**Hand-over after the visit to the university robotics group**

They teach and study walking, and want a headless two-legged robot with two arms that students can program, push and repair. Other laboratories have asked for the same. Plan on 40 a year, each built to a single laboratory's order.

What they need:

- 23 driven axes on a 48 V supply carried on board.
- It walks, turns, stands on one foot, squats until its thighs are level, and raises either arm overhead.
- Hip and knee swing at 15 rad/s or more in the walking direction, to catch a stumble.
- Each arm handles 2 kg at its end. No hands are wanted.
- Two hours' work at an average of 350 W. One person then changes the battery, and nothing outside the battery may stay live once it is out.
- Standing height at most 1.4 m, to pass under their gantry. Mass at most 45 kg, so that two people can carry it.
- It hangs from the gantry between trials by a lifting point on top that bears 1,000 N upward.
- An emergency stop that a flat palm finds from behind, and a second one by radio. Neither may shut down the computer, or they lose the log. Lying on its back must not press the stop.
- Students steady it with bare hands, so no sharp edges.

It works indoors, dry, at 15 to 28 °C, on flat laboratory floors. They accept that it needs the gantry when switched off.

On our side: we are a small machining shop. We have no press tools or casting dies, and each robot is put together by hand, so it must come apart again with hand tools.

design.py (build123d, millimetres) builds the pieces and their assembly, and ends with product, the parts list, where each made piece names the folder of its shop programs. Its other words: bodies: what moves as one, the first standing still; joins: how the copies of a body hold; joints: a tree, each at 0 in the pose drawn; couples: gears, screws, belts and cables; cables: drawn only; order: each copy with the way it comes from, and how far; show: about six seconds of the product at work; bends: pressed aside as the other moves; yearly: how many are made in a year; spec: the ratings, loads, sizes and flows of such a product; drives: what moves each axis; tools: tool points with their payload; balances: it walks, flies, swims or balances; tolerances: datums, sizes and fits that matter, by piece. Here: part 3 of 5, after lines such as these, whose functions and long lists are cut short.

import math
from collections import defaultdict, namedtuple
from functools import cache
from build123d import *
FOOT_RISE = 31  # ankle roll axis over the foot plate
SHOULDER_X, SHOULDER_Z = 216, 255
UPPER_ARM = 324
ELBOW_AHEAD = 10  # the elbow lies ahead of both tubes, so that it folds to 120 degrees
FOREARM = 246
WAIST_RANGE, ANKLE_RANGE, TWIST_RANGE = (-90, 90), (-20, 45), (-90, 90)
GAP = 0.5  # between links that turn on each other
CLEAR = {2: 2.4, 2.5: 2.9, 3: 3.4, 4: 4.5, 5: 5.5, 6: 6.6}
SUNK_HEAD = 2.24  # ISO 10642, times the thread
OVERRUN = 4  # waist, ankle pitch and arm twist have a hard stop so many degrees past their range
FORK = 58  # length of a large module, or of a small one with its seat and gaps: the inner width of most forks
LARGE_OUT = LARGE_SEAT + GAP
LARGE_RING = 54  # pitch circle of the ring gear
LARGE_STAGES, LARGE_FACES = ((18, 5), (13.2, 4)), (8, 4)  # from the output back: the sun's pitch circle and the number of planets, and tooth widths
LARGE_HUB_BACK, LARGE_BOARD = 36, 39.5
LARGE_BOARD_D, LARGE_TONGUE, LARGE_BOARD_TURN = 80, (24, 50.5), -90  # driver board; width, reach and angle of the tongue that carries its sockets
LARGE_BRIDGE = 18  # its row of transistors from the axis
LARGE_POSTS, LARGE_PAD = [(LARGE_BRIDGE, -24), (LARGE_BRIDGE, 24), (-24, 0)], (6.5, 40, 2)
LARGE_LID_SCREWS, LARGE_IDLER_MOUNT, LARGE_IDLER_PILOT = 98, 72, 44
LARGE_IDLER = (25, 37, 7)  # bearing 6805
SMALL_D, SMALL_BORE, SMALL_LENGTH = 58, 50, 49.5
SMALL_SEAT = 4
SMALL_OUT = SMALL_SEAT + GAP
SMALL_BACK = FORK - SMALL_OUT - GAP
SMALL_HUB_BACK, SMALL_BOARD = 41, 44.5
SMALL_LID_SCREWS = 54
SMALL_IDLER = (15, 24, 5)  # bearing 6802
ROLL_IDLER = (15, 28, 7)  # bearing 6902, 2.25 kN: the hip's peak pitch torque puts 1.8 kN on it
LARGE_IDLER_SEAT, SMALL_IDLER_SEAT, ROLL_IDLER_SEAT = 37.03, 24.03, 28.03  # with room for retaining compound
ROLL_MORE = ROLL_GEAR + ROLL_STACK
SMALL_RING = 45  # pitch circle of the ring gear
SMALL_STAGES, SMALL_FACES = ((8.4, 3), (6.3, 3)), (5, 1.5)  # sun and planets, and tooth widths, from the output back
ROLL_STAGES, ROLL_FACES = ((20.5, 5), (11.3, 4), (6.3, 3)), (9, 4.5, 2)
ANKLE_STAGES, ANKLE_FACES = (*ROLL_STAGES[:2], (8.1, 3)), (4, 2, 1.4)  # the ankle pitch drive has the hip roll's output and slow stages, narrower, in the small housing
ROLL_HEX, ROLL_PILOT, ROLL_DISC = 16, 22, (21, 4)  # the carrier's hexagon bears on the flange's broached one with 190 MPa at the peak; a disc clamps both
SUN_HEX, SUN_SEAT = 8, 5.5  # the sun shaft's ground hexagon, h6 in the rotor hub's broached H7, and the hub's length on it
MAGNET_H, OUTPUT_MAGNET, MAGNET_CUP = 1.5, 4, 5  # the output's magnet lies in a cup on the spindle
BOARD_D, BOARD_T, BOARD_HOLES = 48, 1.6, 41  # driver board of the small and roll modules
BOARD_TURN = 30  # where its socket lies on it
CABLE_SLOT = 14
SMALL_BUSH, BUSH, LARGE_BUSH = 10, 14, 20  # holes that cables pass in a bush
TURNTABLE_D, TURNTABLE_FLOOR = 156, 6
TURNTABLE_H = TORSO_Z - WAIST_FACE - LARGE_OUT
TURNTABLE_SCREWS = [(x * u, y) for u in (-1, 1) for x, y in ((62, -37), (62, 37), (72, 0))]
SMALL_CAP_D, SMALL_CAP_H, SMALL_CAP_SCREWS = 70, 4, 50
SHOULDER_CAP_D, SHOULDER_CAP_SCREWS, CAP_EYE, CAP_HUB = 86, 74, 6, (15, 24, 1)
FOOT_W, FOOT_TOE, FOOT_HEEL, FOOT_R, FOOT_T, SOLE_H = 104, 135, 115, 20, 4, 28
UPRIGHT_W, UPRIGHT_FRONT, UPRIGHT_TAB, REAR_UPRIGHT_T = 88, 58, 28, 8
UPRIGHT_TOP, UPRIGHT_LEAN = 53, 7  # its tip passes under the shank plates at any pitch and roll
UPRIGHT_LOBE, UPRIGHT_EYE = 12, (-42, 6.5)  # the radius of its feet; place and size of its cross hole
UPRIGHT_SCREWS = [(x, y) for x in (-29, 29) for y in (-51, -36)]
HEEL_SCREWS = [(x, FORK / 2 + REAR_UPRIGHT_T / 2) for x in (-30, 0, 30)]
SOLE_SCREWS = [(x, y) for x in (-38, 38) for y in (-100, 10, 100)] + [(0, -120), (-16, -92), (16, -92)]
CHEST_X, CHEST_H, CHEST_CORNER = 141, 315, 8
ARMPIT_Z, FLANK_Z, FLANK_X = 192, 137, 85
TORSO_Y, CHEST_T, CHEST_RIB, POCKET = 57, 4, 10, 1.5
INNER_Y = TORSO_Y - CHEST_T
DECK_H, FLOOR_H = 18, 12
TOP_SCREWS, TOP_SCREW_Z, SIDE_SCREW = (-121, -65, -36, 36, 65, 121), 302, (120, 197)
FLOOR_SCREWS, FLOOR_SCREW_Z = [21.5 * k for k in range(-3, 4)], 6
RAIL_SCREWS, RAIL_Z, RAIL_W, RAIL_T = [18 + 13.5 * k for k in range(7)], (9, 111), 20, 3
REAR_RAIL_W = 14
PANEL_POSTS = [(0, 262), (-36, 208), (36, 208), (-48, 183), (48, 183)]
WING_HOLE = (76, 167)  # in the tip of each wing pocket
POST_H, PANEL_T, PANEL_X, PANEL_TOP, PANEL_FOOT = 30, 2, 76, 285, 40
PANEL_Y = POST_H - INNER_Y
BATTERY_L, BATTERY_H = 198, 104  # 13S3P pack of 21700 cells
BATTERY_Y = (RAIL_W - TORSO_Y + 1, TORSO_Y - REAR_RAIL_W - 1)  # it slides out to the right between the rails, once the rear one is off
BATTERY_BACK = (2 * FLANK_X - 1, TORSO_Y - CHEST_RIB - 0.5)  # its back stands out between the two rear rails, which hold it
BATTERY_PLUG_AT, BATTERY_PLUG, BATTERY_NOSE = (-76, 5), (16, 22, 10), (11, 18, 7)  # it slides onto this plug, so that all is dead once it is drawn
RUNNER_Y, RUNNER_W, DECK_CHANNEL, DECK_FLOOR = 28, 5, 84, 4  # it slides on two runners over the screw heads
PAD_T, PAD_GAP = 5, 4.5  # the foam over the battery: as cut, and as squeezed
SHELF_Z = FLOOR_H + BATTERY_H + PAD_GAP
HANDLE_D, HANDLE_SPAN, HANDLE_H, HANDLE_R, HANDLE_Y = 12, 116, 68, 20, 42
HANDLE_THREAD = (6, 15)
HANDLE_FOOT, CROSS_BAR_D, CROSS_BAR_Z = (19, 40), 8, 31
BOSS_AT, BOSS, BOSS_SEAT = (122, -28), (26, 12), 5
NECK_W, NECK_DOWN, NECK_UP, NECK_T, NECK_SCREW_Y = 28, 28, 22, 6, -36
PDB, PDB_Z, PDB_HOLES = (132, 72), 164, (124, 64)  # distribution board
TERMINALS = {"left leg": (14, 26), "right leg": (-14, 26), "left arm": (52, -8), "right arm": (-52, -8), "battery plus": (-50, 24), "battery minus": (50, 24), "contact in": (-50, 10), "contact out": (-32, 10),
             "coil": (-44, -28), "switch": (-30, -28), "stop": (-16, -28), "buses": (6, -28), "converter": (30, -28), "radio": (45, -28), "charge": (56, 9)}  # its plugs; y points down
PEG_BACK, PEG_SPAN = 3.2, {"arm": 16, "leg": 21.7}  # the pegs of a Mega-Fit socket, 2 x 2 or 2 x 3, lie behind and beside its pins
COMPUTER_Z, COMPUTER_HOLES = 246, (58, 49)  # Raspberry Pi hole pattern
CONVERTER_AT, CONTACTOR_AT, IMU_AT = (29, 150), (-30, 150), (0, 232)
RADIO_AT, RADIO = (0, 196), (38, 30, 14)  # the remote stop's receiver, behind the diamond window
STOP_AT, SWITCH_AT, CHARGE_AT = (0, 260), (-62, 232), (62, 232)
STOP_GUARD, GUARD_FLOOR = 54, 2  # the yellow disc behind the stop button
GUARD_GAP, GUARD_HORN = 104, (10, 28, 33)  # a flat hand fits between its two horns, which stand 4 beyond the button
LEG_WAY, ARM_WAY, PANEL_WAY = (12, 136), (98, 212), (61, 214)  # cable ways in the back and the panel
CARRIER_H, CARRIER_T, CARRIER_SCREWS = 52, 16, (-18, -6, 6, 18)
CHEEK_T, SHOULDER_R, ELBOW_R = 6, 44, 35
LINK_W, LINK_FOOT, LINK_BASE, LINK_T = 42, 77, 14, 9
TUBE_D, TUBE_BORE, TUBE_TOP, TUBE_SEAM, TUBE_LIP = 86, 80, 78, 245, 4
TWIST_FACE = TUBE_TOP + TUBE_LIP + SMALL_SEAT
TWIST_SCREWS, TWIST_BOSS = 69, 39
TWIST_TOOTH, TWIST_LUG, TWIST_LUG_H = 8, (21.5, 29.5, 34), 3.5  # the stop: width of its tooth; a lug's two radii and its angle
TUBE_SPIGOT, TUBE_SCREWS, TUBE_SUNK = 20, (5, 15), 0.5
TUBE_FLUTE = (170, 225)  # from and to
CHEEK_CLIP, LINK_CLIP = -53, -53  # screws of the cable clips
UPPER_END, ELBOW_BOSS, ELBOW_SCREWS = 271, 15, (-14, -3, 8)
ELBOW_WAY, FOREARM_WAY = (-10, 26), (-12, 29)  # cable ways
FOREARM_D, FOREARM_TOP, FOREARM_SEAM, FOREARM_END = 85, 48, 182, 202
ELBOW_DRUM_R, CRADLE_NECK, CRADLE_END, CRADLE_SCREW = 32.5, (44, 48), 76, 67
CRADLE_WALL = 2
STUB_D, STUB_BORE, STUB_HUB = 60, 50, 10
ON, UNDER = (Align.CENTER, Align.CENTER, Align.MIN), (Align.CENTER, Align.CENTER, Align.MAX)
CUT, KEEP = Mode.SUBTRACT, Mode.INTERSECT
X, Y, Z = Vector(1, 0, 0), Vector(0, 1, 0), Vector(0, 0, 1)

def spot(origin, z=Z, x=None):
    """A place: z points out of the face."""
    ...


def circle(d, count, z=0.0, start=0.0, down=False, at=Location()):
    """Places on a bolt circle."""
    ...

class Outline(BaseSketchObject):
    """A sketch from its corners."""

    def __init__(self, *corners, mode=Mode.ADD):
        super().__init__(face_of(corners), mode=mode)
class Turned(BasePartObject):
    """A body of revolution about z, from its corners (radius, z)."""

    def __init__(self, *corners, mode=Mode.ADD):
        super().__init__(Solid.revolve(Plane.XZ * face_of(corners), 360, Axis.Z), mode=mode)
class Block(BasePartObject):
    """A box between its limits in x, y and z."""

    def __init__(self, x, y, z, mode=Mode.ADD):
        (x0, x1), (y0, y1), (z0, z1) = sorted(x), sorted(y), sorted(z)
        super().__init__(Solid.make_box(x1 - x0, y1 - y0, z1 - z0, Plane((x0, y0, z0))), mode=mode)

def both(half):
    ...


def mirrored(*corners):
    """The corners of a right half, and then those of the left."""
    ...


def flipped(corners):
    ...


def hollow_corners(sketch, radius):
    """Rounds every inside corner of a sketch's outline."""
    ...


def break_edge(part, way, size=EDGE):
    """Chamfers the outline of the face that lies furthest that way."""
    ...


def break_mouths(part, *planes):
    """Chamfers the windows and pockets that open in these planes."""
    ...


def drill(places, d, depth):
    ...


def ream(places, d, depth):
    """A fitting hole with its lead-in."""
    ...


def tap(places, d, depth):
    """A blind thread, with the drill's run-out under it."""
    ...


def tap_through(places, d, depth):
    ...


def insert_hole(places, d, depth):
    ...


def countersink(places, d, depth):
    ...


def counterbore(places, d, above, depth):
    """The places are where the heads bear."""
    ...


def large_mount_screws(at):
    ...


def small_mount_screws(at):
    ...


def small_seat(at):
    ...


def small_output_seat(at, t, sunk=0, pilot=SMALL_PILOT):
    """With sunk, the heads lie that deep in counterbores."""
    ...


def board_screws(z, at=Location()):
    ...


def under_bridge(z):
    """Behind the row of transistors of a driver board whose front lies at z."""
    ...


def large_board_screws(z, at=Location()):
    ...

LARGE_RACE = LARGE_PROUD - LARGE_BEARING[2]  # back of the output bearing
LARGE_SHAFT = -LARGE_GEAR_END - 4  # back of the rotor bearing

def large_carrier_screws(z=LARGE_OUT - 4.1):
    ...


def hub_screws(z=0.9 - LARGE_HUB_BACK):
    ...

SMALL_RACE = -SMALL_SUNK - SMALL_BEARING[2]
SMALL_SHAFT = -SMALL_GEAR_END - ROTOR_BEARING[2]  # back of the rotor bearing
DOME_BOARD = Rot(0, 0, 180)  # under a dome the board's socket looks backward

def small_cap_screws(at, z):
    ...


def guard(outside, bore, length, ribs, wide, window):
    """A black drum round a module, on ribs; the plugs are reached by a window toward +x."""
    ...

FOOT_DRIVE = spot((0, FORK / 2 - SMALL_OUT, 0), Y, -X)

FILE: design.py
def make_ankle_cowl():
    """A saddle on the pitch module, with a chimney round its plugs."""
    r, half = SMALL_D / 2 + 0.1, FORK / 2 - SMALL_OUT
    with BuildPart() as cowl:
        with BuildSketch(Plane.YZ) as side:
            Circle(r + 2)
            Outline((-22, 0), (17, 0), (17, 50, 3), (-2, 60, 3), (-15, 60, 6))
            hollow_corners(side, 5)
            offset(amount=-2, mode=CUT)
            with Locations((0, -17 - r)):
                Rectangle(4 * r, 2 * r, mode=CUT)
        extrude(amount=half, both=True)
        for way in (1, -1):
            Block((way * 12, way * half), (-9, 20), (r + 5, 62), mode=CUT)  # cable ways
    return cowl.part


def make_front_upright():
    foot, tab = -FOOT_RISE, UPRIGHT_TAB / 2
    with BuildPart() as upright:
        with BuildSketch(Plane.XZ.offset(FORK / 2)):
            Outline(*mirrored((0, foot + 17, 22), (23, foot), (UPRIGHT_W / 2, foot), (UPRIGHT_W / 2, foot + 10, 6), (tab + 2, foot + 22, 12), (tab - 1, UPRIGHT_TOP, 3)))
        extrude(amount=UPRIGHT_FRONT - FORK / 2)
        with BuildSketch(Plane.YZ):  # the toe guard leans back, and clears the pitch module and the shank
            Outline((-20, 16), (-FORK / 2, 16), (-UPRIGHT_FRONT + 11, 30, 14), (-UPRIGHT_FRONT + 11, 80), (-20, 80))
            Outline((-UPRIGHT_FRONT, 12), (UPRIGHT_LEAN - UPRIGHT_FRONT, UPRIGHT_TOP), (-UPRIGHT_FRONT, UPRIGHT_TOP))
        extrude(amount=UPRIGHT_W, both=True, mode=CUT)
        with BuildSketch(Plane.XY.offset(foot)):
            Outline(*mirrored((UPRIGHT_W / 2, -UPRIGHT_FRONT, UPRIGHT_LOBE), (UPRIGHT_W / 2, -FORK / 2, UPRIGHT_LOBE)))
        extrude(amount=UPRIGHT_TOP - foot, mode=KEEP)
        ream([spot((0, -FORK / 2, 0), Y)], SMALL_IDLER_SEAT, SMALL_IDLER[2] + 0.5)
        drill([spot((0, -FORK / 2, 0), Y)], SMALL_IDLER[1] - 3, 24)
        drill([spot((UPRIGHT_W / 2, UPRIGHT_EYE[0], 0), X)], UPRIGHT_EYE[1], UPRIGHT_W)
        tap([spot((x, y, foot), -Z) for x, y in UPRIGHT_SCREWS], 4, 7.5)
    return upright.part


def make_rear_upright():
    foot = -FOOT_RISE
    with BuildPart() as upright:
        with BuildSketch(Plane.XZ.offset(-FORK / 2)):
            Outline(*mirrored((UPRIGHT_W / 2, foot), (UPRIGHT_W / 2, foot + 10, 6), (22, foot + 18, 10), (21, 21, 19)))
        extrude(amount=-REAR_UPRIGHT_T)
        small_output_seat(FOOT_DRIVE, REAR_UPRIGHT_T)
        tap([spot((x, y, foot), -Z) for x, y in HEEL_SCREWS], 4, 7.5)
    return upright.part


def foot_plan(less=0.0):
    with BuildSketch() as plan:
        with Locations((0, (FOOT_HEEL - FOOT_TOE) / 2)):
            RectangleRounded(FOOT_W - 2 * less, FOOT_TOE + FOOT_HEEL - 2 * less, FOOT_R - less)
    return plan.sketch


def make_foot_plate():
    with BuildPart() as plate:
        extrude(foot_plan(1), amount=-FOOT_T)
        break_edge(plate, Z, 2)
        countersink([spot((x, y, -FOOT_T), -Z) for x, y in UPRIGHT_SCREWS + HEEL_SCREWS], 4, FOOT_T)
        tap_through([Pos(x, y) for x, y in SOLE_SCREWS], 4, FOOT_T)
    return plate.part


def make_sole():
    """A ribbed rubber shell, open under the foot plate."""
    with BuildPart() as sole:
        extrude(foot_plan(), amount=-SOLE_H)
        fillet(sole.edges().group_by(Axis.Z)[0], 3)
        with BuildSketch() as cells:
            add(foot_plan(4))
            with Locations((0, (FOOT_HEEL - FOOT_TOE) / 2)):
                with GridLocations(0, 41, 1, 5):
                    Rectangle(FOOT_W, 3, mode=CUT)
                with GridLocations(32, 0, 2, 1):
                    Rectangle(3, 2 * FOOT_TOE, mode=CUT)
            with Locations(*SOLE_SCREWS):
                Circle(7.5, mode=CUT)
        extrude(amount=4 - SOLE_H, mode=CUT)
        with Locations(*[Pos(x, y) for x, y in SOLE_SCREWS]):
            Turned((0, 0), (2.25, 0), (2.25, -4), (4.5, -4), (5, -SOLE_H), (0, -SOLE_H), mode=CUT)
    return sole.part


# ================================================================ torso
def chest_screws(way, y=TORSO_Y):
    """The screws of the chest (way -1) or the back into the decks and the shoulder blocks: at the corners, along the top, along the floor."""
    at = lambda places: [spot((x, way * y, z), Y * way) for x, z in places]
    corners = [(x, TOP_SCREW_Z) for x in (TOP_SCREWS[0], TOP_SCREWS[-1])] + [(x, SIDE_SCREW[1]) for x in both(SIDE_SCREW[0])]
    return at(corners), at([(x, TOP_SCREW_Z) for x in TOP_SCREWS[1:-1]] if way < 0 else []), at([(x, FLOOR_SCREW_Z) for x in FLOOR_SCREWS[:: 1 if way < 0 else 2]])


def rail_screws(side, way, x=FLANK_X):
    return [spot((side * x, way * (TORSO_Y - CHEST_RIB / 2), z), X * side) for z in RAIL_SCREWS[:: 1 if way < 0 else 3]]


def torso_plate(way):
    """The outline of chest and back, with a rib down each flank."""
    with BuildPart() as plate:
        with BuildSketch(Plane.XZ.offset(-way * TORSO_Y)):
            Outline(*mirrored((FLANK_X, 0), (FLANK_X, FLANK_Z, 12), (CHEST_X, ARMPIT_Z, 6), (CHEST_X, CHEST_H, -CHEST_CORNER)))
        extrude(amount=way * CHEST_RIB)
        break_edge(plate, Y * way)
        with BuildSketch(Plane.XZ.offset(-way * INNER_Y)):
            Outline(*mirrored((FLANK_X - 11, -1), (FLANK_X - 11, RAIL_Z[1], 6), (FLANK_X - 3, RAIL_Z[1] + 8, 6), (FLANK_X - 3, FLANK_Z + 1.5, 15), (CHEST_X - 9, ARMPIT_Z - 4.5), (CHEST_X + 5, ARMPIT_Z - 4.5), (CHEST_X + 5, CHEST_H + 1)))
        extrude(amount=way * CHEST_RIB, mode=CUT)
        corners, small, floor = chest_screws(way)
        countersink(corners, 3, CHEST_T)
        drill(floor, CLEAR[4], CHEST_T)
        if small:
            countersink(small, 2.5, CHEST_T)
        for side in (1, -1):
            tap(rail_screws(side, way), 4, 7.5)
    return plate.part


DIAMOND = mirrored((0, 232, 4), (39, 146, 4), (0, 68, 5))
WING_POCKET = [(17, 287, 9), (116, 287, 7), (116, 208, 8), (75, 156, 5)]


def make_chest_plate():
    window, strut = [(33, 271, 5), (101, 271, 4), (101, 218, 5), (75, 180, 4)], [(60, 99, 3.5), (50, 99, 4), (19, 32, 5), (19, 17, 4), (60, 17, 4)]
    with BuildPart() as chest:
        add(torso_plate(-1))
        with BuildSketch(Plane.XZ.offset(TORSO_Y)):
            for corners in (WING_POCKET, flipped(WING_POCKET), strut, flipped(strut), mirrored((0, 262, 6), (54, 146, 8), (0, 36, 6))):
                Outline(*corners)
        extrude(amount=-POCKET, mode=CUT)
        with BuildSketch(Plane.XZ.offset(TORSO_Y)):
            for corners in (window, flipped(window), DIAMOND):
                Outline(*corners)
        extrude(amount=-CHEST_T, mode=CUT)
        break_mouths(chest, *[Plane.XZ.offset(y) for y in (TORSO_Y, TORSO_Y - POCKET, INNER_Y)])
        countersink([spot((x, -TORSO_Y, z), -Y) for x, z in PANEL_POSTS], 2.5, CHEST_T)
        drill([spot((x, -TORSO_Y, WING_HOLE[1]), -Y) for x in both(WING_HOLE[0])], CLEAR[2.5], CHEST_T)
    return chest.part


GUARD_PLACE = spot((STOP_AT[0], TORSO_Y - 2, STOP_AT[1]), Y)


def guard_screws(at=Location(), z=0.0):
    return [at * spot((x, 0, z), -Z) for x in both((GUARD_GAP + GUARD_HORN[0]) / 2)]


def make_back_plate():
    with BuildPart() as back:
        add(torso_plate(1))
        with BuildSketch(Plane.XZ.offset(-TORSO_Y)):
            Outline(*mirrored((62, 18, 8), (62, 146, 8), (112, 206, 8), (112, 290, 8)))
        extrude(amount=2, mode=CUT)
        with BuildSketch(Plane.XZ.offset(-TORSO_Y)):  # vents
            with Locations((0, 180)), GridLocations(12, 0, 9, 1):
                SlotOverall(56, 6.5, rotation=90)
            with Locations((0, 72)), GridLocations(12, 0, 9, 1):
                SlotOverall(84, 6.5, rotation=90)
            with GridLocations(2 * LEG_WAY[0], 0, 2, 1), Locations((0, LEG_WAY[1])):
                Circle(BUSH / 2)
            with GridLocations(2 * ARM_WAY[0], 0, 2, 1), Locations((0, ARM_WAY[1])):
                Circle(BUSH / 2)
            with Locations(STOP_AT, SWITCH_AT, CHARGE_AT):
                Circle(8.1)
        extrude(amount=CHEST_T, mode=CUT)
        break_mouths(back, *[Plane.XZ.offset(-y) for y in (TORSO_Y, TORSO_Y - 2)])
        drill(guard_screws(GUARD_PLACE, 2 - CHEST_T), CLEAR[3], CHEST_T)
    return back.part


def make_diamond_insert():
    with BuildPart() as insert:
        with BuildSketch(Plane.XZ.offset(INNER_Y)):
            Outline(*mirrored((27, 189, 1), (46, 146, 4), (0, 54, 8)))
        extrude(amount=-2)
    return insert.part


def boss_screws(z):
    return [Pos(side * BOSS_AT[0], BOSS_AT[1], z) for side in (1, -1)]


def deck_screws(z):
    return [Pos(side * BOSS_AT[0], -BOSS_AT[1], z) for side in (1, -1)]


def make_top_deck():
    under = CHEST_H - DECK_H
    with BuildPart() as deck:
        with BuildSketch(Plane.XZ):
            Outline(*mirrored((CHEST_X, under), (CHEST_X, CHEST_H, -CHEST_CORNER)))
        extrude(amount=INNER_Y, both=True)
        with BuildSketch(Plane.XY.offset(under)) as room:
            RectangleRounded(2 * CHEST_X - 20, 2 * INNER_Y - 5, 5)
            with Locations(*[(x, -INNER_Y) for x in TOP_SCREWS[1:-1]]):
                SlotCenterToCenter(12, 7, rotation=90, mode=CUT)
            with GridLocations(2 * (CHEST_X - 10), 2 * INNER_Y - 10, 2, 2):
                RectangleRounded(32, 52, 6, mode=CUT)
            with Locations((0, HANDLE_Y + 10)):
                RectangleRounded(HANDLE_SPAN + 22, 38, 6, mode=CUT)
            with Locations((0, HANDLE_Y + 10)):
                RectangleRounded(HANDLE_SPAN - 22, 60, 6)
            RectangleRounded(2 * CHEST_X - 20, 2 * INNER_Y - 5, 5, mode=KEEP)
            fillet(room.vertices().filter_by(lambda v: abs(abs(v.Y) - INNER_Y + 2.5) < 0.01 or abs(abs(v.X) - CHEST_X + 10) < 0.01), 3.2)
        extrude(amount=DECK_H - 3, mode=CUT)
        for way in (1, -1):
            corners, small, _ = chest_screws(way, INNER_Y)
            tap(corners[:2], 3, 7)
            if small:
                tap(small, 2.5, 6)
        drill(boss_screws(CHEST_H) + deck_screws(CHEST_H), CLEAR[5], DECK_H)
        drill([Pos(x, HANDLE_Y, CHEST_H) for x in both(HANDLE_SPAN / 2)], CLEAR[6], DECK_H)
        drill([Pos(0, NECK_SCREW_Y, CHEST_H)], CLEAR[4], 3)
    return deck.part


def cover_screws(z):
    return [Pos(side * 81, y, z) for side in (1, -1) for y in both(36)]


def make_bottom_deck():
    with BuildPart() as deck:
        with BuildSketch():
            Outline(*mirrored((FLANK_X - 11.5, -INNER_Y), (FLANK_X - 11.5, CHEST_RIB - TORSO_Y + 0.5, 1.6), (FLANK_X, CHEST_RIB - TORSO_Y + 0.5), (FLANK_X, TORSO_Y - CHEST_RIB - 0.5), (FLANK_X - 11.5, TORSO_Y - CHEST_RIB - 0.5, 1.6), (FLANK_X - 11.5, INNER_Y)))
        extrude(amount=FLOOR_H)
        with BuildSketch(Plane.XY.offset(DECK_FLOOR)) as lanes:
            Rectangle(2 * FLANK_X, DECK_CHANNEL)
            with GridLocations(0, 2 * RUNNER_Y, 1, 2):
                Rectangle(2 * FLANK_X, RUNNER_W, mode=CUT)
        extrude(amount=FLOOR_H, mode=CUT)
        chamfer(deck.edges().group_by(Axis.Z)[-1].filter_by(lambda edge: edge.center().X < 0.01 - FLANK_X), 1)  # the battery's lead-in
        with BuildSketch() as windows:
            add(lanes.sketch_local)
            Rectangle(104, DECK_CHANNEL, mode=KEEP)
            fillet(windows.vertices(), 5.2)
        extrude(amount=DECK_FLOOR, mode=CUT)
        for way in (1, -1):
            tap(chest_screws(way, INNER_Y)[2], 4, 7.5)
        drill([Pos(x, y, DECK_FLOOR) for x, y in TURNTABLE_SCREWS], CLEAR[4], DECK_FLOOR)
        drill(cover_screws(DECK_FLOOR), CLEAR[3], DECK_FLOOR)
    return deck.part


def make_base_cover():
    """It squares off one side of the turntable."""
    high = TURNTABLE_H
    with BuildPart() as cover:
        with BuildSketch():
            Outline((40, -54), (FLANK_X + 3, -54, 9), (FLANK_X + 3, 54, 9), (40, 54))
            Circle(TURNTABLE_D / 2 + 0.3, mode=CUT)
            Rectangle(2 * 58, 200, mode=CUT)
        extrude(amount=-high)
        break_edge(cover, -Z, 0.5)
        insert_hole(cover_screws(0)[:2], 3, 7)
        drill([spot((FLANK_X + 3, y, -9), X) for y in both(44)], 3, 3)
    return cover.part


SHOULDER_DRIVE = spot((CHEST_X - SMALL_SEAT, 0, SHOULDER_Z), X, Y)


def flank_screws(z=ARMPIT_Z):
    return [spot((124, y, z), -Z) for y in both(25)]


def make_shoulder_block():
    top, web, inner = CHEST_H - DECK_H, CHEST_X - SMALL_SEAT, 115
    with BuildPart() as block:
        with BuildSketch(Plane.XZ):
            Outline((inner, ARMPIT_Z), (CHEST_X, ARMPIT_Z, -1), (CHEST_X, top), (inner, top), (inner, top - 8), (web, top - 8), (web, ARMPIT_Z + 9), (inner, ARMPIT_Z + 9))
        extrude(amount=INNER_Y, both=True)
        with BuildSketch(Plane.YZ.offset(CHEST_X)):
            with Locations((0, 248)), GridLocations(84, 0, 2, 1):
                RectangleRounded(14, 72, 4)
        extrude(amount=-SMALL_SEAT, mode=CUT)
        small_seat(SHOULDER_DRIVE)
        for way in (1, -1):
            tap(chest_screws(way, INNER_Y)[0][3:], 3, 7)
        tap_through(boss_screws(top)[:1] + deck_screws(top)[:1], 5, 8)
        tap_through(flank_screws(), 3, 9)
    return block.part


def make_flank_cover():
    """It keeps fingers from the electrics under a shoulder."""
    with BuildPart() as cover:
        with BuildSketch(Plane.XZ):
            Outline((118, ARMPIT_Z), (133, ARMPIT_Z), (FLANK_X - 4, FLANK_Z + 4, 6), (FLANK_X - 4, SHELF_Z - 3), (FLANK_X - 6, SHELF_Z - 3), (FLANK_X - 6, FLANK_Z + 4.8, 8), (118, ARMPIT_Z - 11.9))
        extrude(amount=TORSO_Y - CHEST_RIB - 0.5, both=True)
        counterbore(flank_screws(ARMPIT_Z - 3), 3, 16, 3)
    return cover.part


def make_notched_flank_cover():
    """The right one, turned round: the battery plug stands in its notch."""
    with BuildPart() as cover:
        add(make_flank_cover())
        Block((0, FLANK_X), [half - BATTERY_PLUG_AT[1] for half in both(BATTERY_PLUG[1] / 2 + 0.5)], (0, SHELF_Z + PANEL_T + BATTERY_PLUG[2] + 0.5), mode=CUT)
    return cover.part


def side_rail(way, wide):
    y = way * (TORSO_Y - 0.5)
    with BuildPart() as rail:
        with BuildSketch(Plane.YZ):
            Outline((y, RAIL_Z[0], 2), (y - way * wide, RAIL_Z[0], -7), (y - way * wide, RAIL_Z[1], 3), (y, RAIL_Z[1], 2))
        extrude(amount=RAIL_T / 2, both=True)
        drill(rail_screws(1, way, RAIL_T / 2), CLEAR[4], RAIL_T)
    return rail.part


def make_front_rail():
    return side_rail(-1, RAIL_W)


def make_rear_rail():
    return side_rail(1, REAR_RAIL_W)


BATTERY_PLUG_PLACE = Pos(*BATTERY_PLUG_AT, SHELF_Z + PANEL_T)


def battery_nose(play=0.0):
    """The part of the plug that enters the battery's socket."""
    long, wide, high = BATTERY_NOSE
    with BuildPart() as nose:
        with Locations((-BATTERY_PLUG[0] / 2, 0, BATTERY_PLUG[2] / 2)):
            Box(long + play, wide + 2 * play, high + 2 * play, align=(Align.MAX, Align.CENTER, Align.CENTER))
        chamfer(nose.edges().group_by(Axis.X)[0], 1.5)
    return nose.part


def make_battery():
    """At its right end it has a strap to draw it by, and a post with its recessed socket."""
    end, top = -BATTERY_L / 2, FLOOR_H + BATTERY_H
    with BuildPart() as pack:
        Block(both(BATTERY_L / 2), BATTERY_Y, (FLOOR_H, top))
        fillet(pack.edges(), 3)
        Block(both(BATTERY_BACK[0] / 2), (BATTERY_Y[1], BATTERY_BACK[1]), (FLOOR_H + 3, top - 3))
        with BuildSketch(Plane.XZ.offset(-BATTERY_PLUG_AT[1])):
            Outline((end, top - 3), (0.5 - FLANK_X, top - 3), (0.5 - FLANK_X, top + 20, 1), (end, top + 20, 3))
            Outline((end, 24), (end, 104), (end - 12, 88, 10), (end - 12, 40, 10))
            Outline((end, 27), (end, 101), (end - 10.5, 87, 9), (end - 10.5, 41, 9), mode=CUT)
        extrude(amount=BATTERY_PLUG[1] / 2 + 2, both=True)
        add(BATTERY_PLUG_PLACE * battery_nose(0.3), mode=CUT)
    return pack.part


def battery_plug_screws(z=0.0, at=Location()):
    return [at * spot((4, y, z), -Z) for y in both(6)]


def make_battery_plug():
    with BuildPart() as plug:
        Box(*BATTERY_PLUG, align=ON)
        add(battery_nose())
        drill(battery_plug_screws(), 3, 8)
    return plug.part

def make_battery_pad():
    """Foam with a slick skin of film underneath: it presses with 80 N, and the battery slides out by hand."""
    with BuildPart() as pad:
        with BuildSketch():
            RectangleRounded(130, 28, 3)
        extrude(amount=PAD_T)
    return pad.part


def pdb_posts(y):
    return [spot((x, y, PDB_Z + z), Y) for x in both(PDB_HOLES[0] / 2) for z in both(PDB_HOLES[1] / 2)]


def computer_posts(y):
    return [spot((x, y, COMPUTER_Z + z), Y) for x in both(COMPUTER_HOLES[0] / 2) for z in both(COMPUTER_HOLES[1] / 2)]


def unit_screws(y):
    """Two screws for each unit on the front of the board panel."""
    return [spot((x + dx, y, z), Y) for (x, z), half in ((CONVERTER_AT, 12), (CONTACTOR_AT, 12), (IMU_AT, 9), (RADIO_AT, 12)) for dx in both(half)]


def make_board_panel():
    """Its foot holds the battery down, and carries its plug."""
    back = PANEL_Y + PANEL_T
    with BuildPart() as panel:
        with BuildSketch(Plane.YZ):
            Outline((PANEL_Y, PANEL_TOP), (PANEL_Y, SHELF_Z, 2 * PANEL_T), (PANEL_Y + PANEL_FOOT, SHELF_Z), (PANEL_Y + PANEL_FOOT, SHELF_Z + PANEL_T), (back, SHELF_Z + PANEL_T, PANEL_T), (back, PANEL_TOP))
        extrude(amount=PANEL_X, both=True)
        drill([spot((x, back, z), Y) for x, z in PANEL_POSTS] + pdb_posts(back) + computer_posts(back) + unit_screws(back), CLEAR[2.5], PANEL_T)
        drill([spot((x, back, PANEL_WAY[1]), Y) for x in both(PANEL_WAY[0])], LARGE_BUSH, PANEL_T)
        drill(battery_plug_screws(-PANEL_T, BATTERY_PLUG_PLACE), CLEAR[3], PANEL_T)
    return panel.part


def post(length):
    with BuildPart() as standoff:
        with BuildSketch():
            RegularPolygon(2.5, 6, major_radius=False)
            Circle(1.25, mode=CUT)
        extrude(amount=length)
    return standoff.part


def make_panel_post():
    return post(POST_H)


def make_board_post():
    return post(10)


def make_distribution_board():
    with BuildPart() as board:
        with BuildSketch():
            RectangleRounded(*PDB, 3)
            with GridLocations(*PDB_HOLES, 2, 2):
                Circle(1.35, mode=CUT)
            for name, angle in (("left arm", 0), ("left leg", 90), ("right leg", 90), ("right arm", 180)):
                with Locations(Pos(TERMINALS[name]) * Rot(0, 0, angle) * Pos(PEG_BACK, 0)), GridLocations(0, PEG_SPAN[name[-3:]], 1, 2):
                    Circle(1.5, mode=CUT)
        extrude(amount=BOARD_T)
    return board.part


def make_computer():
    with BuildPart() as computer:
        with BuildSketch():
            with Locations((10, 0)):
                RectangleRounded(85, 56, 3)
            with GridLocations(*COMPUTER_HOLES, 2, 2):
                Circle(1.35, mode=CUT)
        extrude(amount=BOARD_T)
        Block((-22, 20), (-19, 19), (BOARD_T, 12))  # cooler
        Block((-24, 32), (-20, 20), (12, 13.6))  # CAN adapter
        for y in (-18, 0, 18):
            Block((36, 54), (y - 7, y + 7), (BOARD_T, 16))  # USB and Ethernet sockets
    return computer.part


def electric_unit(size, half):
    with BuildPart() as unit:
        Box(*size, align=ON)
        chamfer(unit.edges().group_by(Axis.Z)[-1], 1.5)
        drill([spot((x, 0, 0), -Z) for x in both(half)], 2.5, 6)
    return unit.part


def make_converter():
    return electric_unit((56, 40, 22), 12)


def make_contactor():
    return electric_unit((52, 40, 26), 12)


def make_inertial_sensor():
    return electric_unit((26, 24, 12), 9)


def make_radio_stop_receiver():
    return electric_unit(RADIO, 12)


def panel_part(front, hole, depth):
    """A switch or socket in the back plate, with its collar; a nut holds it."""
    with BuildPart() as unit:
        Turned(*front, (hole / 2, 0), (hole / 2, -depth), (0, -depth))
    return unit.part


def make_stop_button():
    return panel_part([(0, 27), (15, 27, 7), (15, 13, 1.5), (6.5, 13), (6.5, 5), (10, 5, 1.2), (10, 0)], 16, 28)


def make_stop_guard():
    """Open all round the button, for the palm to strike it and the fingers to release it. The horns carry the robot when that lies on its back."""
    thick, wide, high = GUARD_HORN
    with BuildPart() as guard:
        with BuildSketch():
            Circle(STOP_GUARD / 2)
            Rectangle(GUARD_GAP, wide)
            Circle(8.2, mode=CUT)
        extrude(amount=GUARD_FLOOR)
        with BuildSketch(*[Plane.YZ.offset(x) for x in (GUARD_GAP / 2, -GUARD_GAP / 2 - thick)]):
            Outline(*mirrored((wide / 2, 0), (wide / 2 - 4, high, 6)))
        extrude(amount=thick)
        insert_hole(guard_screws(), 3, 7)
    return guard.part


def make_main_switch():
    return panel_part([(0, 4), (6, 4, 1), (6, 2), (9.5, 2, -1), (9.5, 0)], 16, 20)


def make_charge_socket():
    return panel_part([(0, 1), (6, 1), (6, 7), (8, 7), (8, 2), (9.5, 2), (9.5, 0)], 16, 14)


def make_panel_nut():
    with BuildPart() as nut:
        with BuildSketch():
            RegularPolygon(9.5, 6, major_radius=False)
            Circle(8, mode=CUT)
        extrude(amount=3)
    return nut.part


def make_handle():
    half = HANDLE_SPAN / 2
    with BuildPart() as handle:
        with BuildLine(Plane.XZ) as path:
            FilletPolyline((-half, 0), (-half, HANDLE_H), (half, HANDLE_H), (half, 0), radius=HANDLE_R)
        with BuildSketch(Plane((-half, 0, 0))):
            Circle(HANDLE_D / 2)
        sweep(path=path.line)
        tap([spot((x, 0, 0), -Z) for x in both(half)], *HANDLE_THREAD)
    return handle.part


def make_handle_foot():
    r, high = HANDLE_FOOT[0] / 2, HANDLE_FOOT[1]
    with BuildPart() as foot:
        Turned((HANDLE_D / 2 + 0.1, 0), (r, 0), (r, high, -1.5), (HANDLE_D / 2 + 0.1, high))
        drill([spot((r, 0, CROSS_BAR_Z), X)], CROSS_BAR_D + 0.1, r)
    return foot.part


def make_cross_bar():
    with BuildPart() as bar:
        Cylinder(CROSS_BAR_D / 2, HANDLE_SPAN - HANDLE_D - 1)
    return bar.part


def make_corner_boss():
    r, high = BOSS[0] / 2, BOSS[1]
    with BuildPart() as boss:
        Turned((0, 0), (r, 0), (r, high - 5, -1), (r - 3, high - 5), (r - 3, high, -1.5), (0, high))
        counterbore([Pos(0, 0, BOSS_SEAT)], 5, high - BOSS_SEAT, BOSS_SEAT)
    return boss.part


def make_neck_bracket():
    """Hooked over the chest plate, where a head would stand."""
    front = -TORSO_Y - NECK_T
    with BuildPart() as bracket:
        with BuildSketch(Plane.YZ):
            Outline((-TORSO_Y, 0), (-TORSO_Y, -NECK_DOWN), (front, -NECK_DOWN, 2), (front, NECK_UP, 3), (-28, NECK_UP, 2), (-28, 12, 3), (-12, 0))
        extrude(amount=NECK_W / 2, both=True)
        tap([spot((0, NECK_SCREW_Y, 0), -Z)], 4, 9)
        with BuildSketch(Plane.XZ.offset(-front)):
            with Locations((0, -5)):
                RectangleRounded(8, 12, 2.2)
        extrude(amount=-2, mode=CUT)
    return bracket.part


# ================================================================ arms
CARRIER_X = CHEST_X + GAP - SHOULDER_X  # the pitch module's output, from the roll axis
ROLL_SEAT = spot((0, SMALL_OUT - FORK / 2, 0), -Y, -Z)
TWIST_DRIVE = spot((0, 0, -TWIST_FACE), Z, Y)
ELBOW_DRIVE = spot((FORK / 2 - SMALL_OUT, 0, 0), X, Y)
WRIST_DRIVE = spot((0, 0, SMALL_SEAT - FOREARM_END), -Z, Y)
LINK_CLIP_FACE = spot((0, FORK / 2 - SMALL_OUT + LINK_T, LINK_CLIP), Y, Z)


def carrier_screws(way, y):
    return [spot((CARRIER_X + CARRIER_T / 2 + 0.5, way * y, z), Y * way) for z in CARRIER_SCREWS]


def make_shoulder_carrier():
    with BuildPart() as carrier:
        Block((CARRIER_X, CARRIER_X + CARRIER_T), both(FORK / 2), both(CARRIER_H / 2))
        break_edge(carrier, X)
        drill([spot((CARRIER_X + CARRIER_T, 0, 0), X)], 39.5, CARRIER_T - 6)
        small_output_seat(spot((CARRIER_X - SMALL_OUT, 0, 0), X, Y), 6)
        for way in (1, -1):
            tap(carrier_screws(way, FORK / 2), 4, 7)
    return carrier.part


def shoulder_cheek(way):
    with BuildPart() as cheek:
        with BuildSketch(Plane.XZ.offset(-way * FORK / 2)) as plan:
            Circle(SHOULDER_R)
            Outline((CARRIER_X + 1, -CARRIER_H / 2, 3), (0, -CARRIER_H / 2 - 2), (0, CARRIER_H / 2 + 2), (CARRIER_X + 1, CARRIER_H / 2, 3))
            hollow_corners(plan, 12)
        extrude(amount=-way * CHEEK_T)
        break_edge(cheek, Y * way)
        outside = spot((0, way * (FORK / 2 + CHEEK_T), 0), Y * way, -Z)
        tap_through(circle(SMALL_CAP_SCREWS, 6, at=outside), 3, CHEEK_T)
        tap_through(circle(SHOULDER_CAP_SCREWS, 6, 0, 30, at=outside), 2.5, CHEEK_T)
        drill(carrier_screws(way, FORK / 2 + CHEEK_T), CLEAR[4], CHEEK_T)
        drill(circle(70, 6, at=outside), 12, CHEEK_T)  # lightened under the cap
        drill(circle(53, 6, 0, 30, at=outside), 11, CHEEK_T)
        if way < 0:
            small_output_seat(ROLL_SEAT, CHEEK_T)
        else:
            ream([outside * spot((0, 0, -CHEEK_T), -Z)], SMALL_IDLER_SEAT, CHEEK_T)
            tap_through([Pos(CHEEK_CLIP, 0, 0) * outside], 4, CHEEK_T)
    return cheek.part


def make_front_shoulder_cheek():
    return shoulder_cheek(-1)


def make_rear_shoulder_cheek():
    return shoulder_cheek(1)


def link_screws(way, y):
    return [spot((x, way * y, LINK_BASE / 2 - LINK_FOOT), Y * way) for x in both(15.5)]


def link_plate(way):
    """A disc beside the shoulder drum, with a leg down to the arm."""
    inner = FORK / 2 - SMALL_OUT
    with BuildPart() as plate:
        with BuildSketch(Plane.XZ.offset(-way * inner)) as plan:
            Circle(SHOULDER_R)
            Outline(*mirrored((LINK_W / 2, 0), (LINK_W / 2, -LINK_FOOT, 2)))
            hollow_corners(plan, 8)
        extrude(amount=-way * LINK_T)
        drill([spot((0, way * (inner + LINK_T), 0), Y * way)], 2 * SHOULDER_R + 8, LINK_T - SMALL_SEAT)
        countersink(link_screws(way, inner + LINK_T), 4, LINK_T)
    return plate.part


def make_front_link_plate():
    with BuildPart() as plate:
        add(link_plate(-1))
        small_seat(ROLL_SEAT)
    return plate.part


def make_rear_link_plate():
    with BuildPart() as plate:
        add(link_plate(1))
        ream([spot((0, FORK / 2 - SMALL_OUT, 0), -Y)], SMALL_D + 0.1, SMALL_SEAT)
        tap_through([LINK_CLIP_FACE], 4, LINK_T)
    return plate.part


def make_link_base():
    inner, output = FORK / 2 - SMALL_OUT, SMALL_OUT - TWIST_FACE
    with BuildPart() as base:
        Block(both(LINK_W / 2), both(inner), (-LINK_FOOT, LINK_BASE - LINK_FOOT))
        with BuildSketch(Plane.XY.offset(output)) as boss:  # with the tooth of the twist stop
            Circle(TWIST_BOSS / 2)
            Outline(*mirrored((TWIST_TOOTH / 2, 0), (TWIST_TOOTH / 2, inner)))
            hollow_corners(boss, 1.6)
        extrude(amount=-LINK_FOOT - output)
        small_output_seat(TWIST_DRIVE, LINK_BASE - LINK_FOOT - output, sunk=LINK_BASE - LINK_FOOT - output - 11)
        for way in (1, -1):
            tap(link_screws(way, inner), 4, 8)
    return base.part


def make_shoulder_guard():
    return guard(2 * SHOULDER_R + 1, SMALL_D + 0.2, FORK - 2 * SMALL_OUT, 3, 2 * CABLE_SLOT, (-SMALL_LENGTH, 18 - SMALL_LENGTH))


def twist_lugs(play=0.0):
    """The link base's tooth stands at +x, and meets the flank of either lug. The lugs also key the tube."""
    inner, outer, angle = TWIST_LUG
    with BuildSketch() as lugs:
        for way in (1, -1):
            turn = Rot(0, 0, way * (TWIST_RANGE[1] + OVERRUN))
            flank = way * (TWIST_TOOTH / 2 - play)
            far = Vector(2 * outer, 0).rotate(Axis.Z, way * angle) + Vector(0, way * play)
            with Locations(turn):
                Outline((0, flank), (2 * outer, flank), (far.X, far.Y))
        Circle(outer + play, mode=KEEP)
        Circle(inner, mode=CUT)
    return lugs.sketch


def make_twist_plate():
    with BuildPart() as plate:
        Turned((0, 0), (TUBE_BORE / 2 - 0.3, 0), (TUBE_BORE / 2 - 0.3, SMALL_SEAT, -0.5), (0, SMALL_SEAT))
        extrude(Pos(0, 0, SMALL_SEAT) * twist_lugs(), amount=TWIST_LUG_H, dir=Z)
        small_seat(Location())
        tap_through(circle(TWIST_SCREWS, 6, SMALL_SEAT), 3, SMALL_SEAT)
    return plate.part


def radial(d, z, angles):
    """Places round a tube, by their angle from the front."""
    return [Rot(0, 0, a) * spot((0, -d / 2, z), -Y) for a in angles]


def tube_screws(d, seam):
    return [s for up in TUBE_SCREWS for s in radial(d, up - seam, range(30, 360, 60))]


def tube_windows(places, wide, high, deep=7):
    with BuildSketch(*[Plane(s) for s in places]) as windows:
        RectangleRounded(wide, high, 2)
    extrude(windows.sketch, amount=-deep, mode=CUT)


def twist_window(d):
    # The cable comes in at the back
    tube_windows(radial(d, -TWIST_FACE - SMALL_BOARD - 4, (180,)), 16, 14)


def make_upper_arm_tube():
    r, bore, mouth = TUBE_D / 2, TUBE_BORE / 2, FORK / 2 - SMALL_OUT + 1
    with BuildPart() as tube:
        Turned((mouth, -TUBE_TOP), (r, -TUBE_TOP, 4), (r, -TUBE_SEAM, -0.5), (bore, -TUBE_SEAM, -0.5), (bore, -TUBE_TOP - TUBE_LIP), (mouth, -TUBE_TOP - TUBE_LIP))
        tube_windows(radial(TUBE_D, -TUBE_TOP - 37, [22.5 + 45 * k for k in range(8)]), 21, 35)
        tube_windows(radial(TUBE_D, -TUBE_TOP - 78, range(45, 360, 90)), 20, 12)
        tube_windows(radial(TUBE_D, -TUBE_TOP - 78, (90, 270)), 8, 12)
        twist_window(TUBE_D)
        with BuildSketch(*[Plane(s) for s in radial(TUBE_D, -sum(TUBE_FLUTE) / 2, (90, 270))]) as flutes:
            SlotOverall(TUBE_FLUTE[1] - TUBE_FLUTE[0], 2.5, rotation=90)
        extrude(flutes.sketch, amount=-0.8, mode=CUT)
        extrude(TWIST_DRIVE * Pos(0, 0, SMALL_SEAT) * twist_lugs(0.3), amount=TUBE_LIP, dir=Z, mode=CUT)
        countersink(circle(TWIST_SCREWS, 6, -TUBE_TOP, 90), 3, TUBE_LIP)
        drill(tube_screws(TUBE_D, TUBE_SEAM), SUNK_HEAD * 3, TUBE_SUNK)
        countersink(tube_screws(TUBE_D - 2 * TUBE_SUNK, TUBE_SEAM), 3, 5)
    return tube.part


def make_arm_liner():
    """A black sleeve behind the windows: it keeps fingers from the cables."""
    r = TUBE_BORE / 2 - 0.15
    with BuildPart() as liner:
        Turned((r - 1.2, -TWIST_FACE), (r, -TWIST_FACE, -0.4), (r, -TUBE_TOP - 90), (r - 1.2, -TUBE_TOP - 90))
        twist_window(TUBE_BORE)
    return liner.part


def elbow_screws(side, x):
    return [spot((side * x, y, -UPPER_END - ELBOW_BOSS / 2), X * side) for y in ELBOW_SCREWS]


def make_elbow_base():
    r, spigot = TUBE_D / 2, TUBE_BORE / 2 - 0.15
    with BuildPart() as base:
        Turned((spigot - 3.5, TUBE_SPIGOT - TUBE_SEAM), (spigot, TUBE_SPIGOT - TUBE_SEAM, -0.8), (spigot, -TUBE_SEAM), (r, -TUBE_SEAM, -0.5), (r, -TUBE_SEAM - 11, -0.5), (r - 1.5, -TUBE_SEAM - 11), (r - 4.5, -UPPER_END, 1), (0, -UPPER_END), (0, 3 - UPPER_END), (spigot - 3.5, 3 - UPPER_END))
        with BuildSketch(Plane.XY.offset(-UPPER_END)):
            with Locations((0, ELBOW_SCREWS[1])):
                Rectangle(FORK, 38)
                RectangleRounded(FORK - 24, 30, 5, mode=CUT)
        extrude(amount=-ELBOW_BOSS)
        drill([Pos(*ELBOW_WAY, 3 - UPPER_END)], SMALL_BUSH, 3)
        for side in (1, -1):
            tap(elbow_screws(side, FORK / 2), 4, 8)
        tap_through(tube_screws(2 * spigot, TUBE_SEAM), 3, 5)
    return base.part


def elbow_cheek(side):
    """About the elbow's axis."""
    top, shift = UPPER_ARM - UPPER_END - 0.2, Pos(0, ELBOW_AHEAD, UPPER_ARM)
    with BuildPart() as cheek:
        with BuildSketch(Plane.YZ.offset(side * FORK / 2)) as plan:
            Circle(ELBOW_R)
            Outline((ELBOW_AHEAD - 22, 0), (ELBOW_AHEAD + 16, 0), (ELBOW_AHEAD + 16, top, 2), (ELBOW_AHEAD - 22, top, 2))
            hollow_corners(plan, 8)
        extrude(amount=side * CHEEK_T)
        break_edge(cheek, X * side)
        outside = spot((side * (FORK / 2 + CHEEK_T), 0, 0), X * side)
        tap_through(small_cap_screws(outside, 0), 3, CHEEK_T)
        countersink([shift * s for s in elbow_screws(side, FORK / 2 + CHEEK_T)], 4, CHEEK_T)
        if side > 0:
            small_output_seat(ELBOW_DRIVE, CHEEK_T)
        else:
            ream([outside * spot((0, 0, -CHEEK_T), -Z)], SMALL_IDLER_SEAT, CHEEK_T)
    return cheek.part


def make_driven_elbow_cheek():
    return elbow_cheek(1)


def make_idler_elbow_cheek():
    return elbow_cheek(-1)


def make_elbow_cradle():
    half, (wide, deep) = FORK / 2 - GAP, CRADLE_NECK
    with BuildPart() as cradle:
        with BuildSketch(Plane.YZ) as side:
            Circle(ELBOW_DRUM_R)
            Outline((ELBOW_AHEAD - deep / 2, 0), (ELBOW_AHEAD + deep / 2 - 4, 0), (ELBOW_AHEAD + deep / 2 - 4, -CRADLE_END, -2), (ELBOW_AHEAD - deep / 2, -CRADLE_END, -2))
            hollow_corners(side, 6.5)
            with Locations((ELBOW_AHEAD - 2, -48)):
                RectangleRounded(deep - 12, 24, 6.5, mode=CUT)
        extrude(amount=wide / 2, both=True)
        with BuildSketch(Plane.YZ):
            Circle(ELBOW_DRUM_R)
        extrude(amount=half, both=True)
        drill([spot((-half, 0, 0), -X)], 2 * (ELBOW_DRUM_R - CRADLE_WALL), 2 * half - SMALL_SEAT)
        Block((-half, 10.5 - half), (SMALL_D / 2 - 4, FORK), both(CABLE_SLOT / 2), mode=CUT)
        with BuildSketch(Plane.YZ):  # lightened
            with GridLocations(24, 0, 2, 1), Locations((ELBOW_AHEAD - 1, -CRADLE_SCREW - 1)):
                Circle(5)
        extrude(amount=wide, both=True, mode=CUT)
        small_seat(ELBOW_DRIVE)
        for way in (1, -1):
            tap([spot((way * wide / 2, ELBOW_AHEAD, -CRADLE_SCREW), X * way)], 5, 13.5)
    return cradle.part


def make_forearm_tube():
    """About its own axis, which lies ELBOW_AHEAD behind the elbow."""
    r, bore, (wide, deep) = FOREARM_D / 2, TUBE_BORE / 2, CRADLE_NECK
    with BuildPart() as tube:
        Turned((0, -FOREARM_TOP), (r, -FOREARM_TOP, -4), (r, -FOREARM_SEAM, -0.5), (bore, -FOREARM_SEAM, -0.5), (bore, -FOREARM_TOP - 4, -2), (0, -FOREARM_TOP - 4))
        Block(both(wide / 2 + 2.5), (-deep / 2 - 2.5, deep / 2 - 1.5), (-FOREARM_TOP, -CRADLE_END))  # the socket of the cradle
        with BuildSketch(Plane.YZ):
            with Locations((0, -CRADLE_SCREW)):
                Circle(8)
        extrude(amount=bore + 0.5, both=True)
        with BuildSketch(Plane.YZ):  # ears beside the cradle's neck
            Outline((-30, -FOREARM_TOP), (26, -FOREARM_TOP), (24, -14), (-32, -18))
            with Locations((-ELBOW_AHEAD, 0)):
                Circle(ELBOW_DRUM_R + 0.8, mode=CUT)
        extrude(amount=FORK / 2 - GAP, both=True)
        Block(both(wide / 2 + 0.1), (-50, 50), (-FOREARM_TOP, 0), mode=CUT)
        Block(both(wide / 2 + 0.1), (-deep / 2 - 0.1, deep / 2 - 3.9), (-FOREARM_TOP, -CRADLE_END), mode=CUT)
        Block(both(3), (-deep / 2 - 2.5, -deep / 2 - 0.1), (-FOREARM_TOP, 11 - FOREARM_TOP))
        tube_windows(radial(FOREARM_D, -CRADLE_SCREW, range(45, 360, 90)), 20, 11, 19)
        counterbore(radial(FOREARM_D - 14, -CRADLE_SCREW, (90, 270)), 5, 8, 14)
        drill([Pos(*FOREARM_WAY, -FOREARM_TOP)], 9, 5)
        countersink(tube_screws(FOREARM_D, FOREARM_SEAM), 3, 5)
    return tube.part


def make_wrist_ring():
    r, spigot = FOREARM_D / 2, TUBE_BORE / 2 - 0.15
    with BuildPart() as ring:
        Turned((spigot - 3.5, TUBE_SPIGOT - FOREARM_SEAM), (spigot, TUBE_SPIGOT - FOREARM_SEAM, -0.8), (spigot, -FOREARM_SEAM), (r, -FOREARM_SEAM, -0.5), (r, -FOREARM_END, 6), (0, -FOREARM_END), (0, SMALL_SEAT - FOREARM_END), (spigot - 3.5, SMALL_SEAT - FOREARM_END))
        small_seat(WRIST_DRIVE)
        tap_through(tube_screws(2 * spigot, FOREARM_SEAM), 3, 5)
    return ring.part


STUB_TOP = -FOREARM_END - GAP


def make_stub_hub():
    with BuildPart() as hub:
        Turned((0, STUB_TOP), (STUB_BORE / 2 - 0.05, STUB_TOP), (STUB_BORE / 2 - 0.05, STUB_TOP - STUB_HUB, -0.8), (0, STUB_TOP - STUB_HUB))
        small_output_seat(WRIST_DRIVE, STUB_HUB, sunk=4)
        tap(radial(STUB_BORE, STUB_TOP - STUB_HUB / 2, (180,)), 4, 7)
    return hub.part


def make_end_stub():
    with BuildPart() as stub:
        Turned((STUB_BORE / 2, STUB_TOP, -0.5), (STUB_D / 2, STUB_TOP), (STUB_D / 2, -FOREARM, -1.5), (0, -FOREARM), (0, 4 - FOREARM), (STUB_BORE / 2, 4 - FOREARM))
        drill(radial(STUB_D, STUB_TOP - STUB_HUB / 2, (180,)), CLEAR[4], 7)
    return stub.part


# ================================================================ putting it together
Link = namedtuple("Link", "body frame")
PLACES, BODIES, SCREWS = defaultdict(list), defaultdict(list), {}
JOINTS, COUPLES, DRIVES, JOINS, GROUPS, CABLES, TOOLS = [], [], [], [], [], [], []
LINKS, NAMED, CLIPS = {}, {}, {}
STANDARD = {"cap": "ISO4762", "button": "ISO7380", "countersunk": "ISO10642"}
GEARS = {"large": (LARGE_RING, LARGE_STAGES), "small": (SMALL_RING, SMALL_STAGES), "roll": (SMALL_RING, ROLL_STAGES), "ankle": (SMALL_RING, ANKLE_STAGES)}
RATIO = {kind: round(math.prod(1 + ring / sun for sun, _ in stages), 1) for kind, (ring, stages) in GEARS.items()}
# rated and peak torque in N m; degrees a second without load
RATING = {"large": (40, 120, 1145), "small": (9, 27, 570), "roll": (40, 120, 370), "ankle": (18, 50, 570)}
# The ankle has no rods to share its load between two motors, so its pitch drive holds the whole weight on the toe alone, with the small motor wound for twice the speed


def point(frame, p=(0, 0, 0)):
    return [round(v, 4) for v in (frame * Pos(p)).position]


def heading(frame, way):
    return [round(v, 6) for v in (frame * Pos(way)).position - frame.position]


def on_side(side, place=Location()):
    """A place of the left side, or its mirror image on the right."""
    plane, flip = Plane(place), lambda v: Vector(side * v.X, v.Y, v.Z)
    return spot(flip(plane.origin), flip(plane.z_dir), flip(plane.x_dir))


def hinge(name, body, parent, origin, axis, angle, limits):
    """The link behind a joint that stands at this angle; the limits count from upright."""
    frame = parent.frame * Pos(origin)
    JOINTS.append({"name": name, "type": "hinge", "on": parent.body, "moves": body, "at": point(frame), "axis": heading(frame, axis), "range": [v - angle for v in limits]})
    LINKS[body] = Link(body, frame * Location((0, 0, 0), tuple(axis), angle))
    return LINKS[body]


class Bench:
    """Pieces that are put together, in their order. Ways are in the coordinates of the link."""

    def __init__(self, name):
        self.name, self.steps = name, []

    def place(self, piece, link, place=Location()):
        PLACES[piece].append(link.frame * place)
        BODIES[link.body].append(f"{piece}-{len(PLACES[piece])}")
        return BODIES[link.body][-1]

    def step(self, names, link, way, travel):
        if not self.steps:
            self.steps.append({"put": names})
        elif isinstance(way, list):
            self.steps.append({"put": names, "path": [heading(link.frame, move) for move in way]})
        else:
            self.steps.append({"put": names, "from": heading(link.frame, way), "travel": travel})

    def put(self, piece, link, place=Location(), way=Z, travel=120):
        name = self.place(piece, link, place)
        self.step([name], link, way, travel)
        return name

    def take(self, bench, link, way=Z, travel=120):
        GROUPS.append({"group": bench.name, "steps": bench.steps})
        self.step(["@" + bench.name], link, way, travel)

    def screw(self, kind, d, length, link, places, grade="", sunk=0):
        piece, ways = f"M{d}x{length} {grade}{kind} screw, thread lock", defaultdict(list)
        SCREWS[piece] = kind, d, length
        for place in places:
            ways[tuple(heading(place, Z))].append(self.place(piece, link, place))
        for way, names in ways.items():
            self.step(names, link, Vector(way), length + sunk + 2)

    def inserts(self, d, holder, link, places):
        for place in places:
            join(self.put(f"M{d} insert", link, place, Vector(heading(place, Z)), 8), holder, "press")

    def bearing(self, piece, outer, inner, place, way, travel=60):
        """The two rings ride on two links; the place is in the coordinates of the first."""
        rings = [self.place(piece + " outer ring", outer, place), self.place(piece + " inner ring", Link(inner.body, outer.frame), place)]
        self.step(rings, outer, way, travel)
        return rings


def join(a, b, how):
    JOINS.append([a, b, how])

def module(kind, joint, case, output, seat, housing=None, closed=True, forked=False):
    """One joint module at its seat on the case's link. The output turns with the other link, about the same axis; in a forked joint the lid carries an idler bearing."""
    bench, large, name = Bench(joint + " module"), kind == "large", kind.capitalize()
    size, more, hexagon = "Large" if large else "Small", ROLL_MORE * (kind == "roll"), kind in ("roll", "ankle")
    shell = name if more else size  # its hub, lid and socket go by its length
    fixed = Link(case.body, case.frame * seat)
    turned = Link(output.body, output.frame * Pos((output.frame.inverse() * fixed.frame).position) * Location((0, 0, 0), seat.orientation))
    rotor, back = Link(joint + " rotor", fixed.frame), Pos(0, 0, -more)
    race_z, shaft, hub_back, board_z = (LARGE_RACE, LARGE_SHAFT, LARGE_HUB_BACK, LARGE_BOARD) if large else (SMALL_RACE, SMALL_SHAFT, SMALL_HUB_BACK, SMALL_BOARD)

    body = bench.put(housing[0], case, housing[1]) if housing else bench.put(size + " housing", fixed)
    # The flange lies face down on the anvil and takes the bearing by its inner ring; a sleeve on the outer ring then presses both into the empty housing
    press = Bench(joint + " output")
    flange = press.put(("Roll" if hexagon else size) + " output flange", turned)
    outer, inner = press.bearing(size + " output bearing", fixed, turned, Pos(0, 0, race_z), -Z, 20)
    bench.take(press, fixed, Z if large else -Z, 90)
    ring, carrier, sun = bench.place(name + " ring gear", fixed), bench.place(name + " planet carrier", turned), bench.place(name + " sun shaft", rotor, back)
    bench.step([ring, carrier, sun], fixed, -Z, 90)
    if large:
        bench.screw("cap", 5, 12, turned, [Pos(0, 0, 2)])
        bench.screw("cap", 4, 10, turned, large_carrier_screws())
    elif hexagon:
        join(carrier, flange, "glue")  # retaining compound fills the hexagon's play, and sets while the planets centre the carrier
        bench.put("Roll clamp disc", turned, Pos(0, 0, SMALL_OUT + 1.5), travel=20)
        bench.screw("countersunk", 5, 16, turned, [Pos(0, 0, SMALL_OUT + 1.5 + ROLL_DISC[1])])
    else:
        bench.screw("cap", 4, 16, turned, [Pos(0, 0, 1)])
    turn = back if closed else DOME_BOARD
    stator = bench.put(name + " stator", fixed, turn, -Z, 60)
    cup, cone = bench.bearing("Large rotor bearing" if large else "Rotor bearing", fixed, rotor, back * Pos(0, 0, shaft), -Z)
    spinner = Bench(joint + " rotor")
    hub = spinner.put(shell + " rotor hub", rotor, back)
    magnets = spinner.put(name + " magnet ring", rotor, back, travel=40)
    target = spinner.put("Rotor encoder magnet", rotor, back * Pos(0, 0, -hub_back - MAGNET_H), -Z, 20)
    bench.take(spinner, fixed, -Z, 60)
    if large:
        bench.screw("cap", 2, 6, rotor, hub_screws(), "stainless ")  # not magnetic, beside the encoders
    else:
        bench.put("Rotor nut", rotor, back * spot((0, 0, SMALL_SHAFT - SUN_SEAT), -Z), -Z, 20)  # with thread lock, to 1.5 N m
    holder = bench.put("Magnet cup", turned, back * Pos(0, 0, -hub_back), -Z, 40)
    disc = bench.put("Output encoder magnet", turned, back * Pos(0, 0, -hub_back - MAGNET_H), -Z, 40)
    # Here and at the idlers a pressed ring is a light k5 or H7 fit against a shoulder, drawn at its nominal size
    for a, b in ((outer, body), (inner, flange), (cone, sun)):
        join(a, b, "press")
    for a, b in ((ring, body), (cup, ring), (stator, body), (hub, sun), (magnets, hub), (target, hub), (holder, carrier), (disc, holder)):  # retaining compound; the ring gear also has lugs or pins, and the hub pins or a hexagon
        join(a, b, "glue")

    lid = Bench(joint + " lid")
    cover = lid.put(shell + " lid" if closed else "Yaw dome", fixed, back)
    if forked:  # pressed onto the bare lid; the fork's far cheek later slides over it, on retaining compound
        piece, z = ("Leg", FORK + LARGE_OUT + LARGE_IDLER[2]) if large else ("Roll", SMALL_BACK + GAP + ROLL_IDLER[2]) if more else ("Small", SMALL_BACK + GAP + SMALL_IDLER[2])
        bench.idler, journal = lid.bearing(piece + " idler bearing", turned, fixed, back * Pos(0, 0, -z), -Z, 30)
        join(journal, cover, "press")
    board = Link(case.body, fixed.frame * turn * spot((0, 0, -board_z), -Z))
    pad = Pos(LARGE_BRIDGE, 0, -board_z - BOARD_T - LARGE_PAD[2]) if large else under_bridge(-board_z)
    join(lid.put("Large thermal pad" if large else "Thermal pad", fixed, turn * pad, travel=60), cover, "glue")  # by its own tack
    driver = Bench(joint + " driver")
    card = driver.put("Large driver board" if large else "Driver board", board, Rot(0, 0, -LARGE_BOARD_TURN if large else -BOARD_TURN))
    join(card, driver.put("Module socket" if shell == "Small" else shell + " module socket", board, travel=20), "solder")
    join(card, stator if large else driver.put("Motor socket", board, way=-Z, travel=20), "solder")
    lid.take(driver, fixed, Z if closed else [Z * 1.5, X * 1.5, Z * 60], 60)  # in a dome the tongue is tucked into its window
    lid.screw("cap", 2, 5, fixed, (large_board_screws if large else board_screws)(-board_z, turn))
    if closed:
        bench.take(lid, fixed, -Z, 40)
        bench.screw("cap", 2, 6, fixed, circle(LARGE_LID_SCREWS if large else SMALL_LID_SCREWS, 3, 2 - (FORK if large else SMALL_BACK) - more, 60, down=True))

    rated, peak, speed = RATING[kind]
    axis, driven = heading(fixed.frame, Z), next(j for j in JOINTS if j["name"] == joint)
    sense = round(Vector(axis).dot(Vector(driven["axis"]))) * (1 if driven["on"] == case.body else -1)
    JOINTS.append({"name": rotor.body, "type": "hinge", "on": case.body, "moves": rotor.body, "at": point(fixed.frame), "axis": axis})
    COUPLES.append({"follows": rotor.body, "drive": joint, "ratio": sense * RATIO[kind], "between": [sun, carrier], "unit": True})
    DRIVES.append({"joint": joint, "by": [stator, magnets], "rated": rated, "peak": peak, "speed": speed, "brake": False})
    bench.fixed, bench.turned, bench.lid, bench.cover, bench.body = fixed, turned, lid, cover, body
    bench.board, bench.more, bench.kind = board, more, kind
    NAMED[joint] = bench
    return bench


def mount(bench, drive, large=False, travel=120):
    """Brings a module to its seat from behind, and screws it on."""
    bench.take(drive, drive.fixed, -Z, travel)
    if large:
        bench.screw("countersunk", 4, 12, drive.fixed, large_mount_screws(Location()))
    else:
        bench.screw("countersunk", 3, 8, drive.fixed, small_mount_screws(Location()))
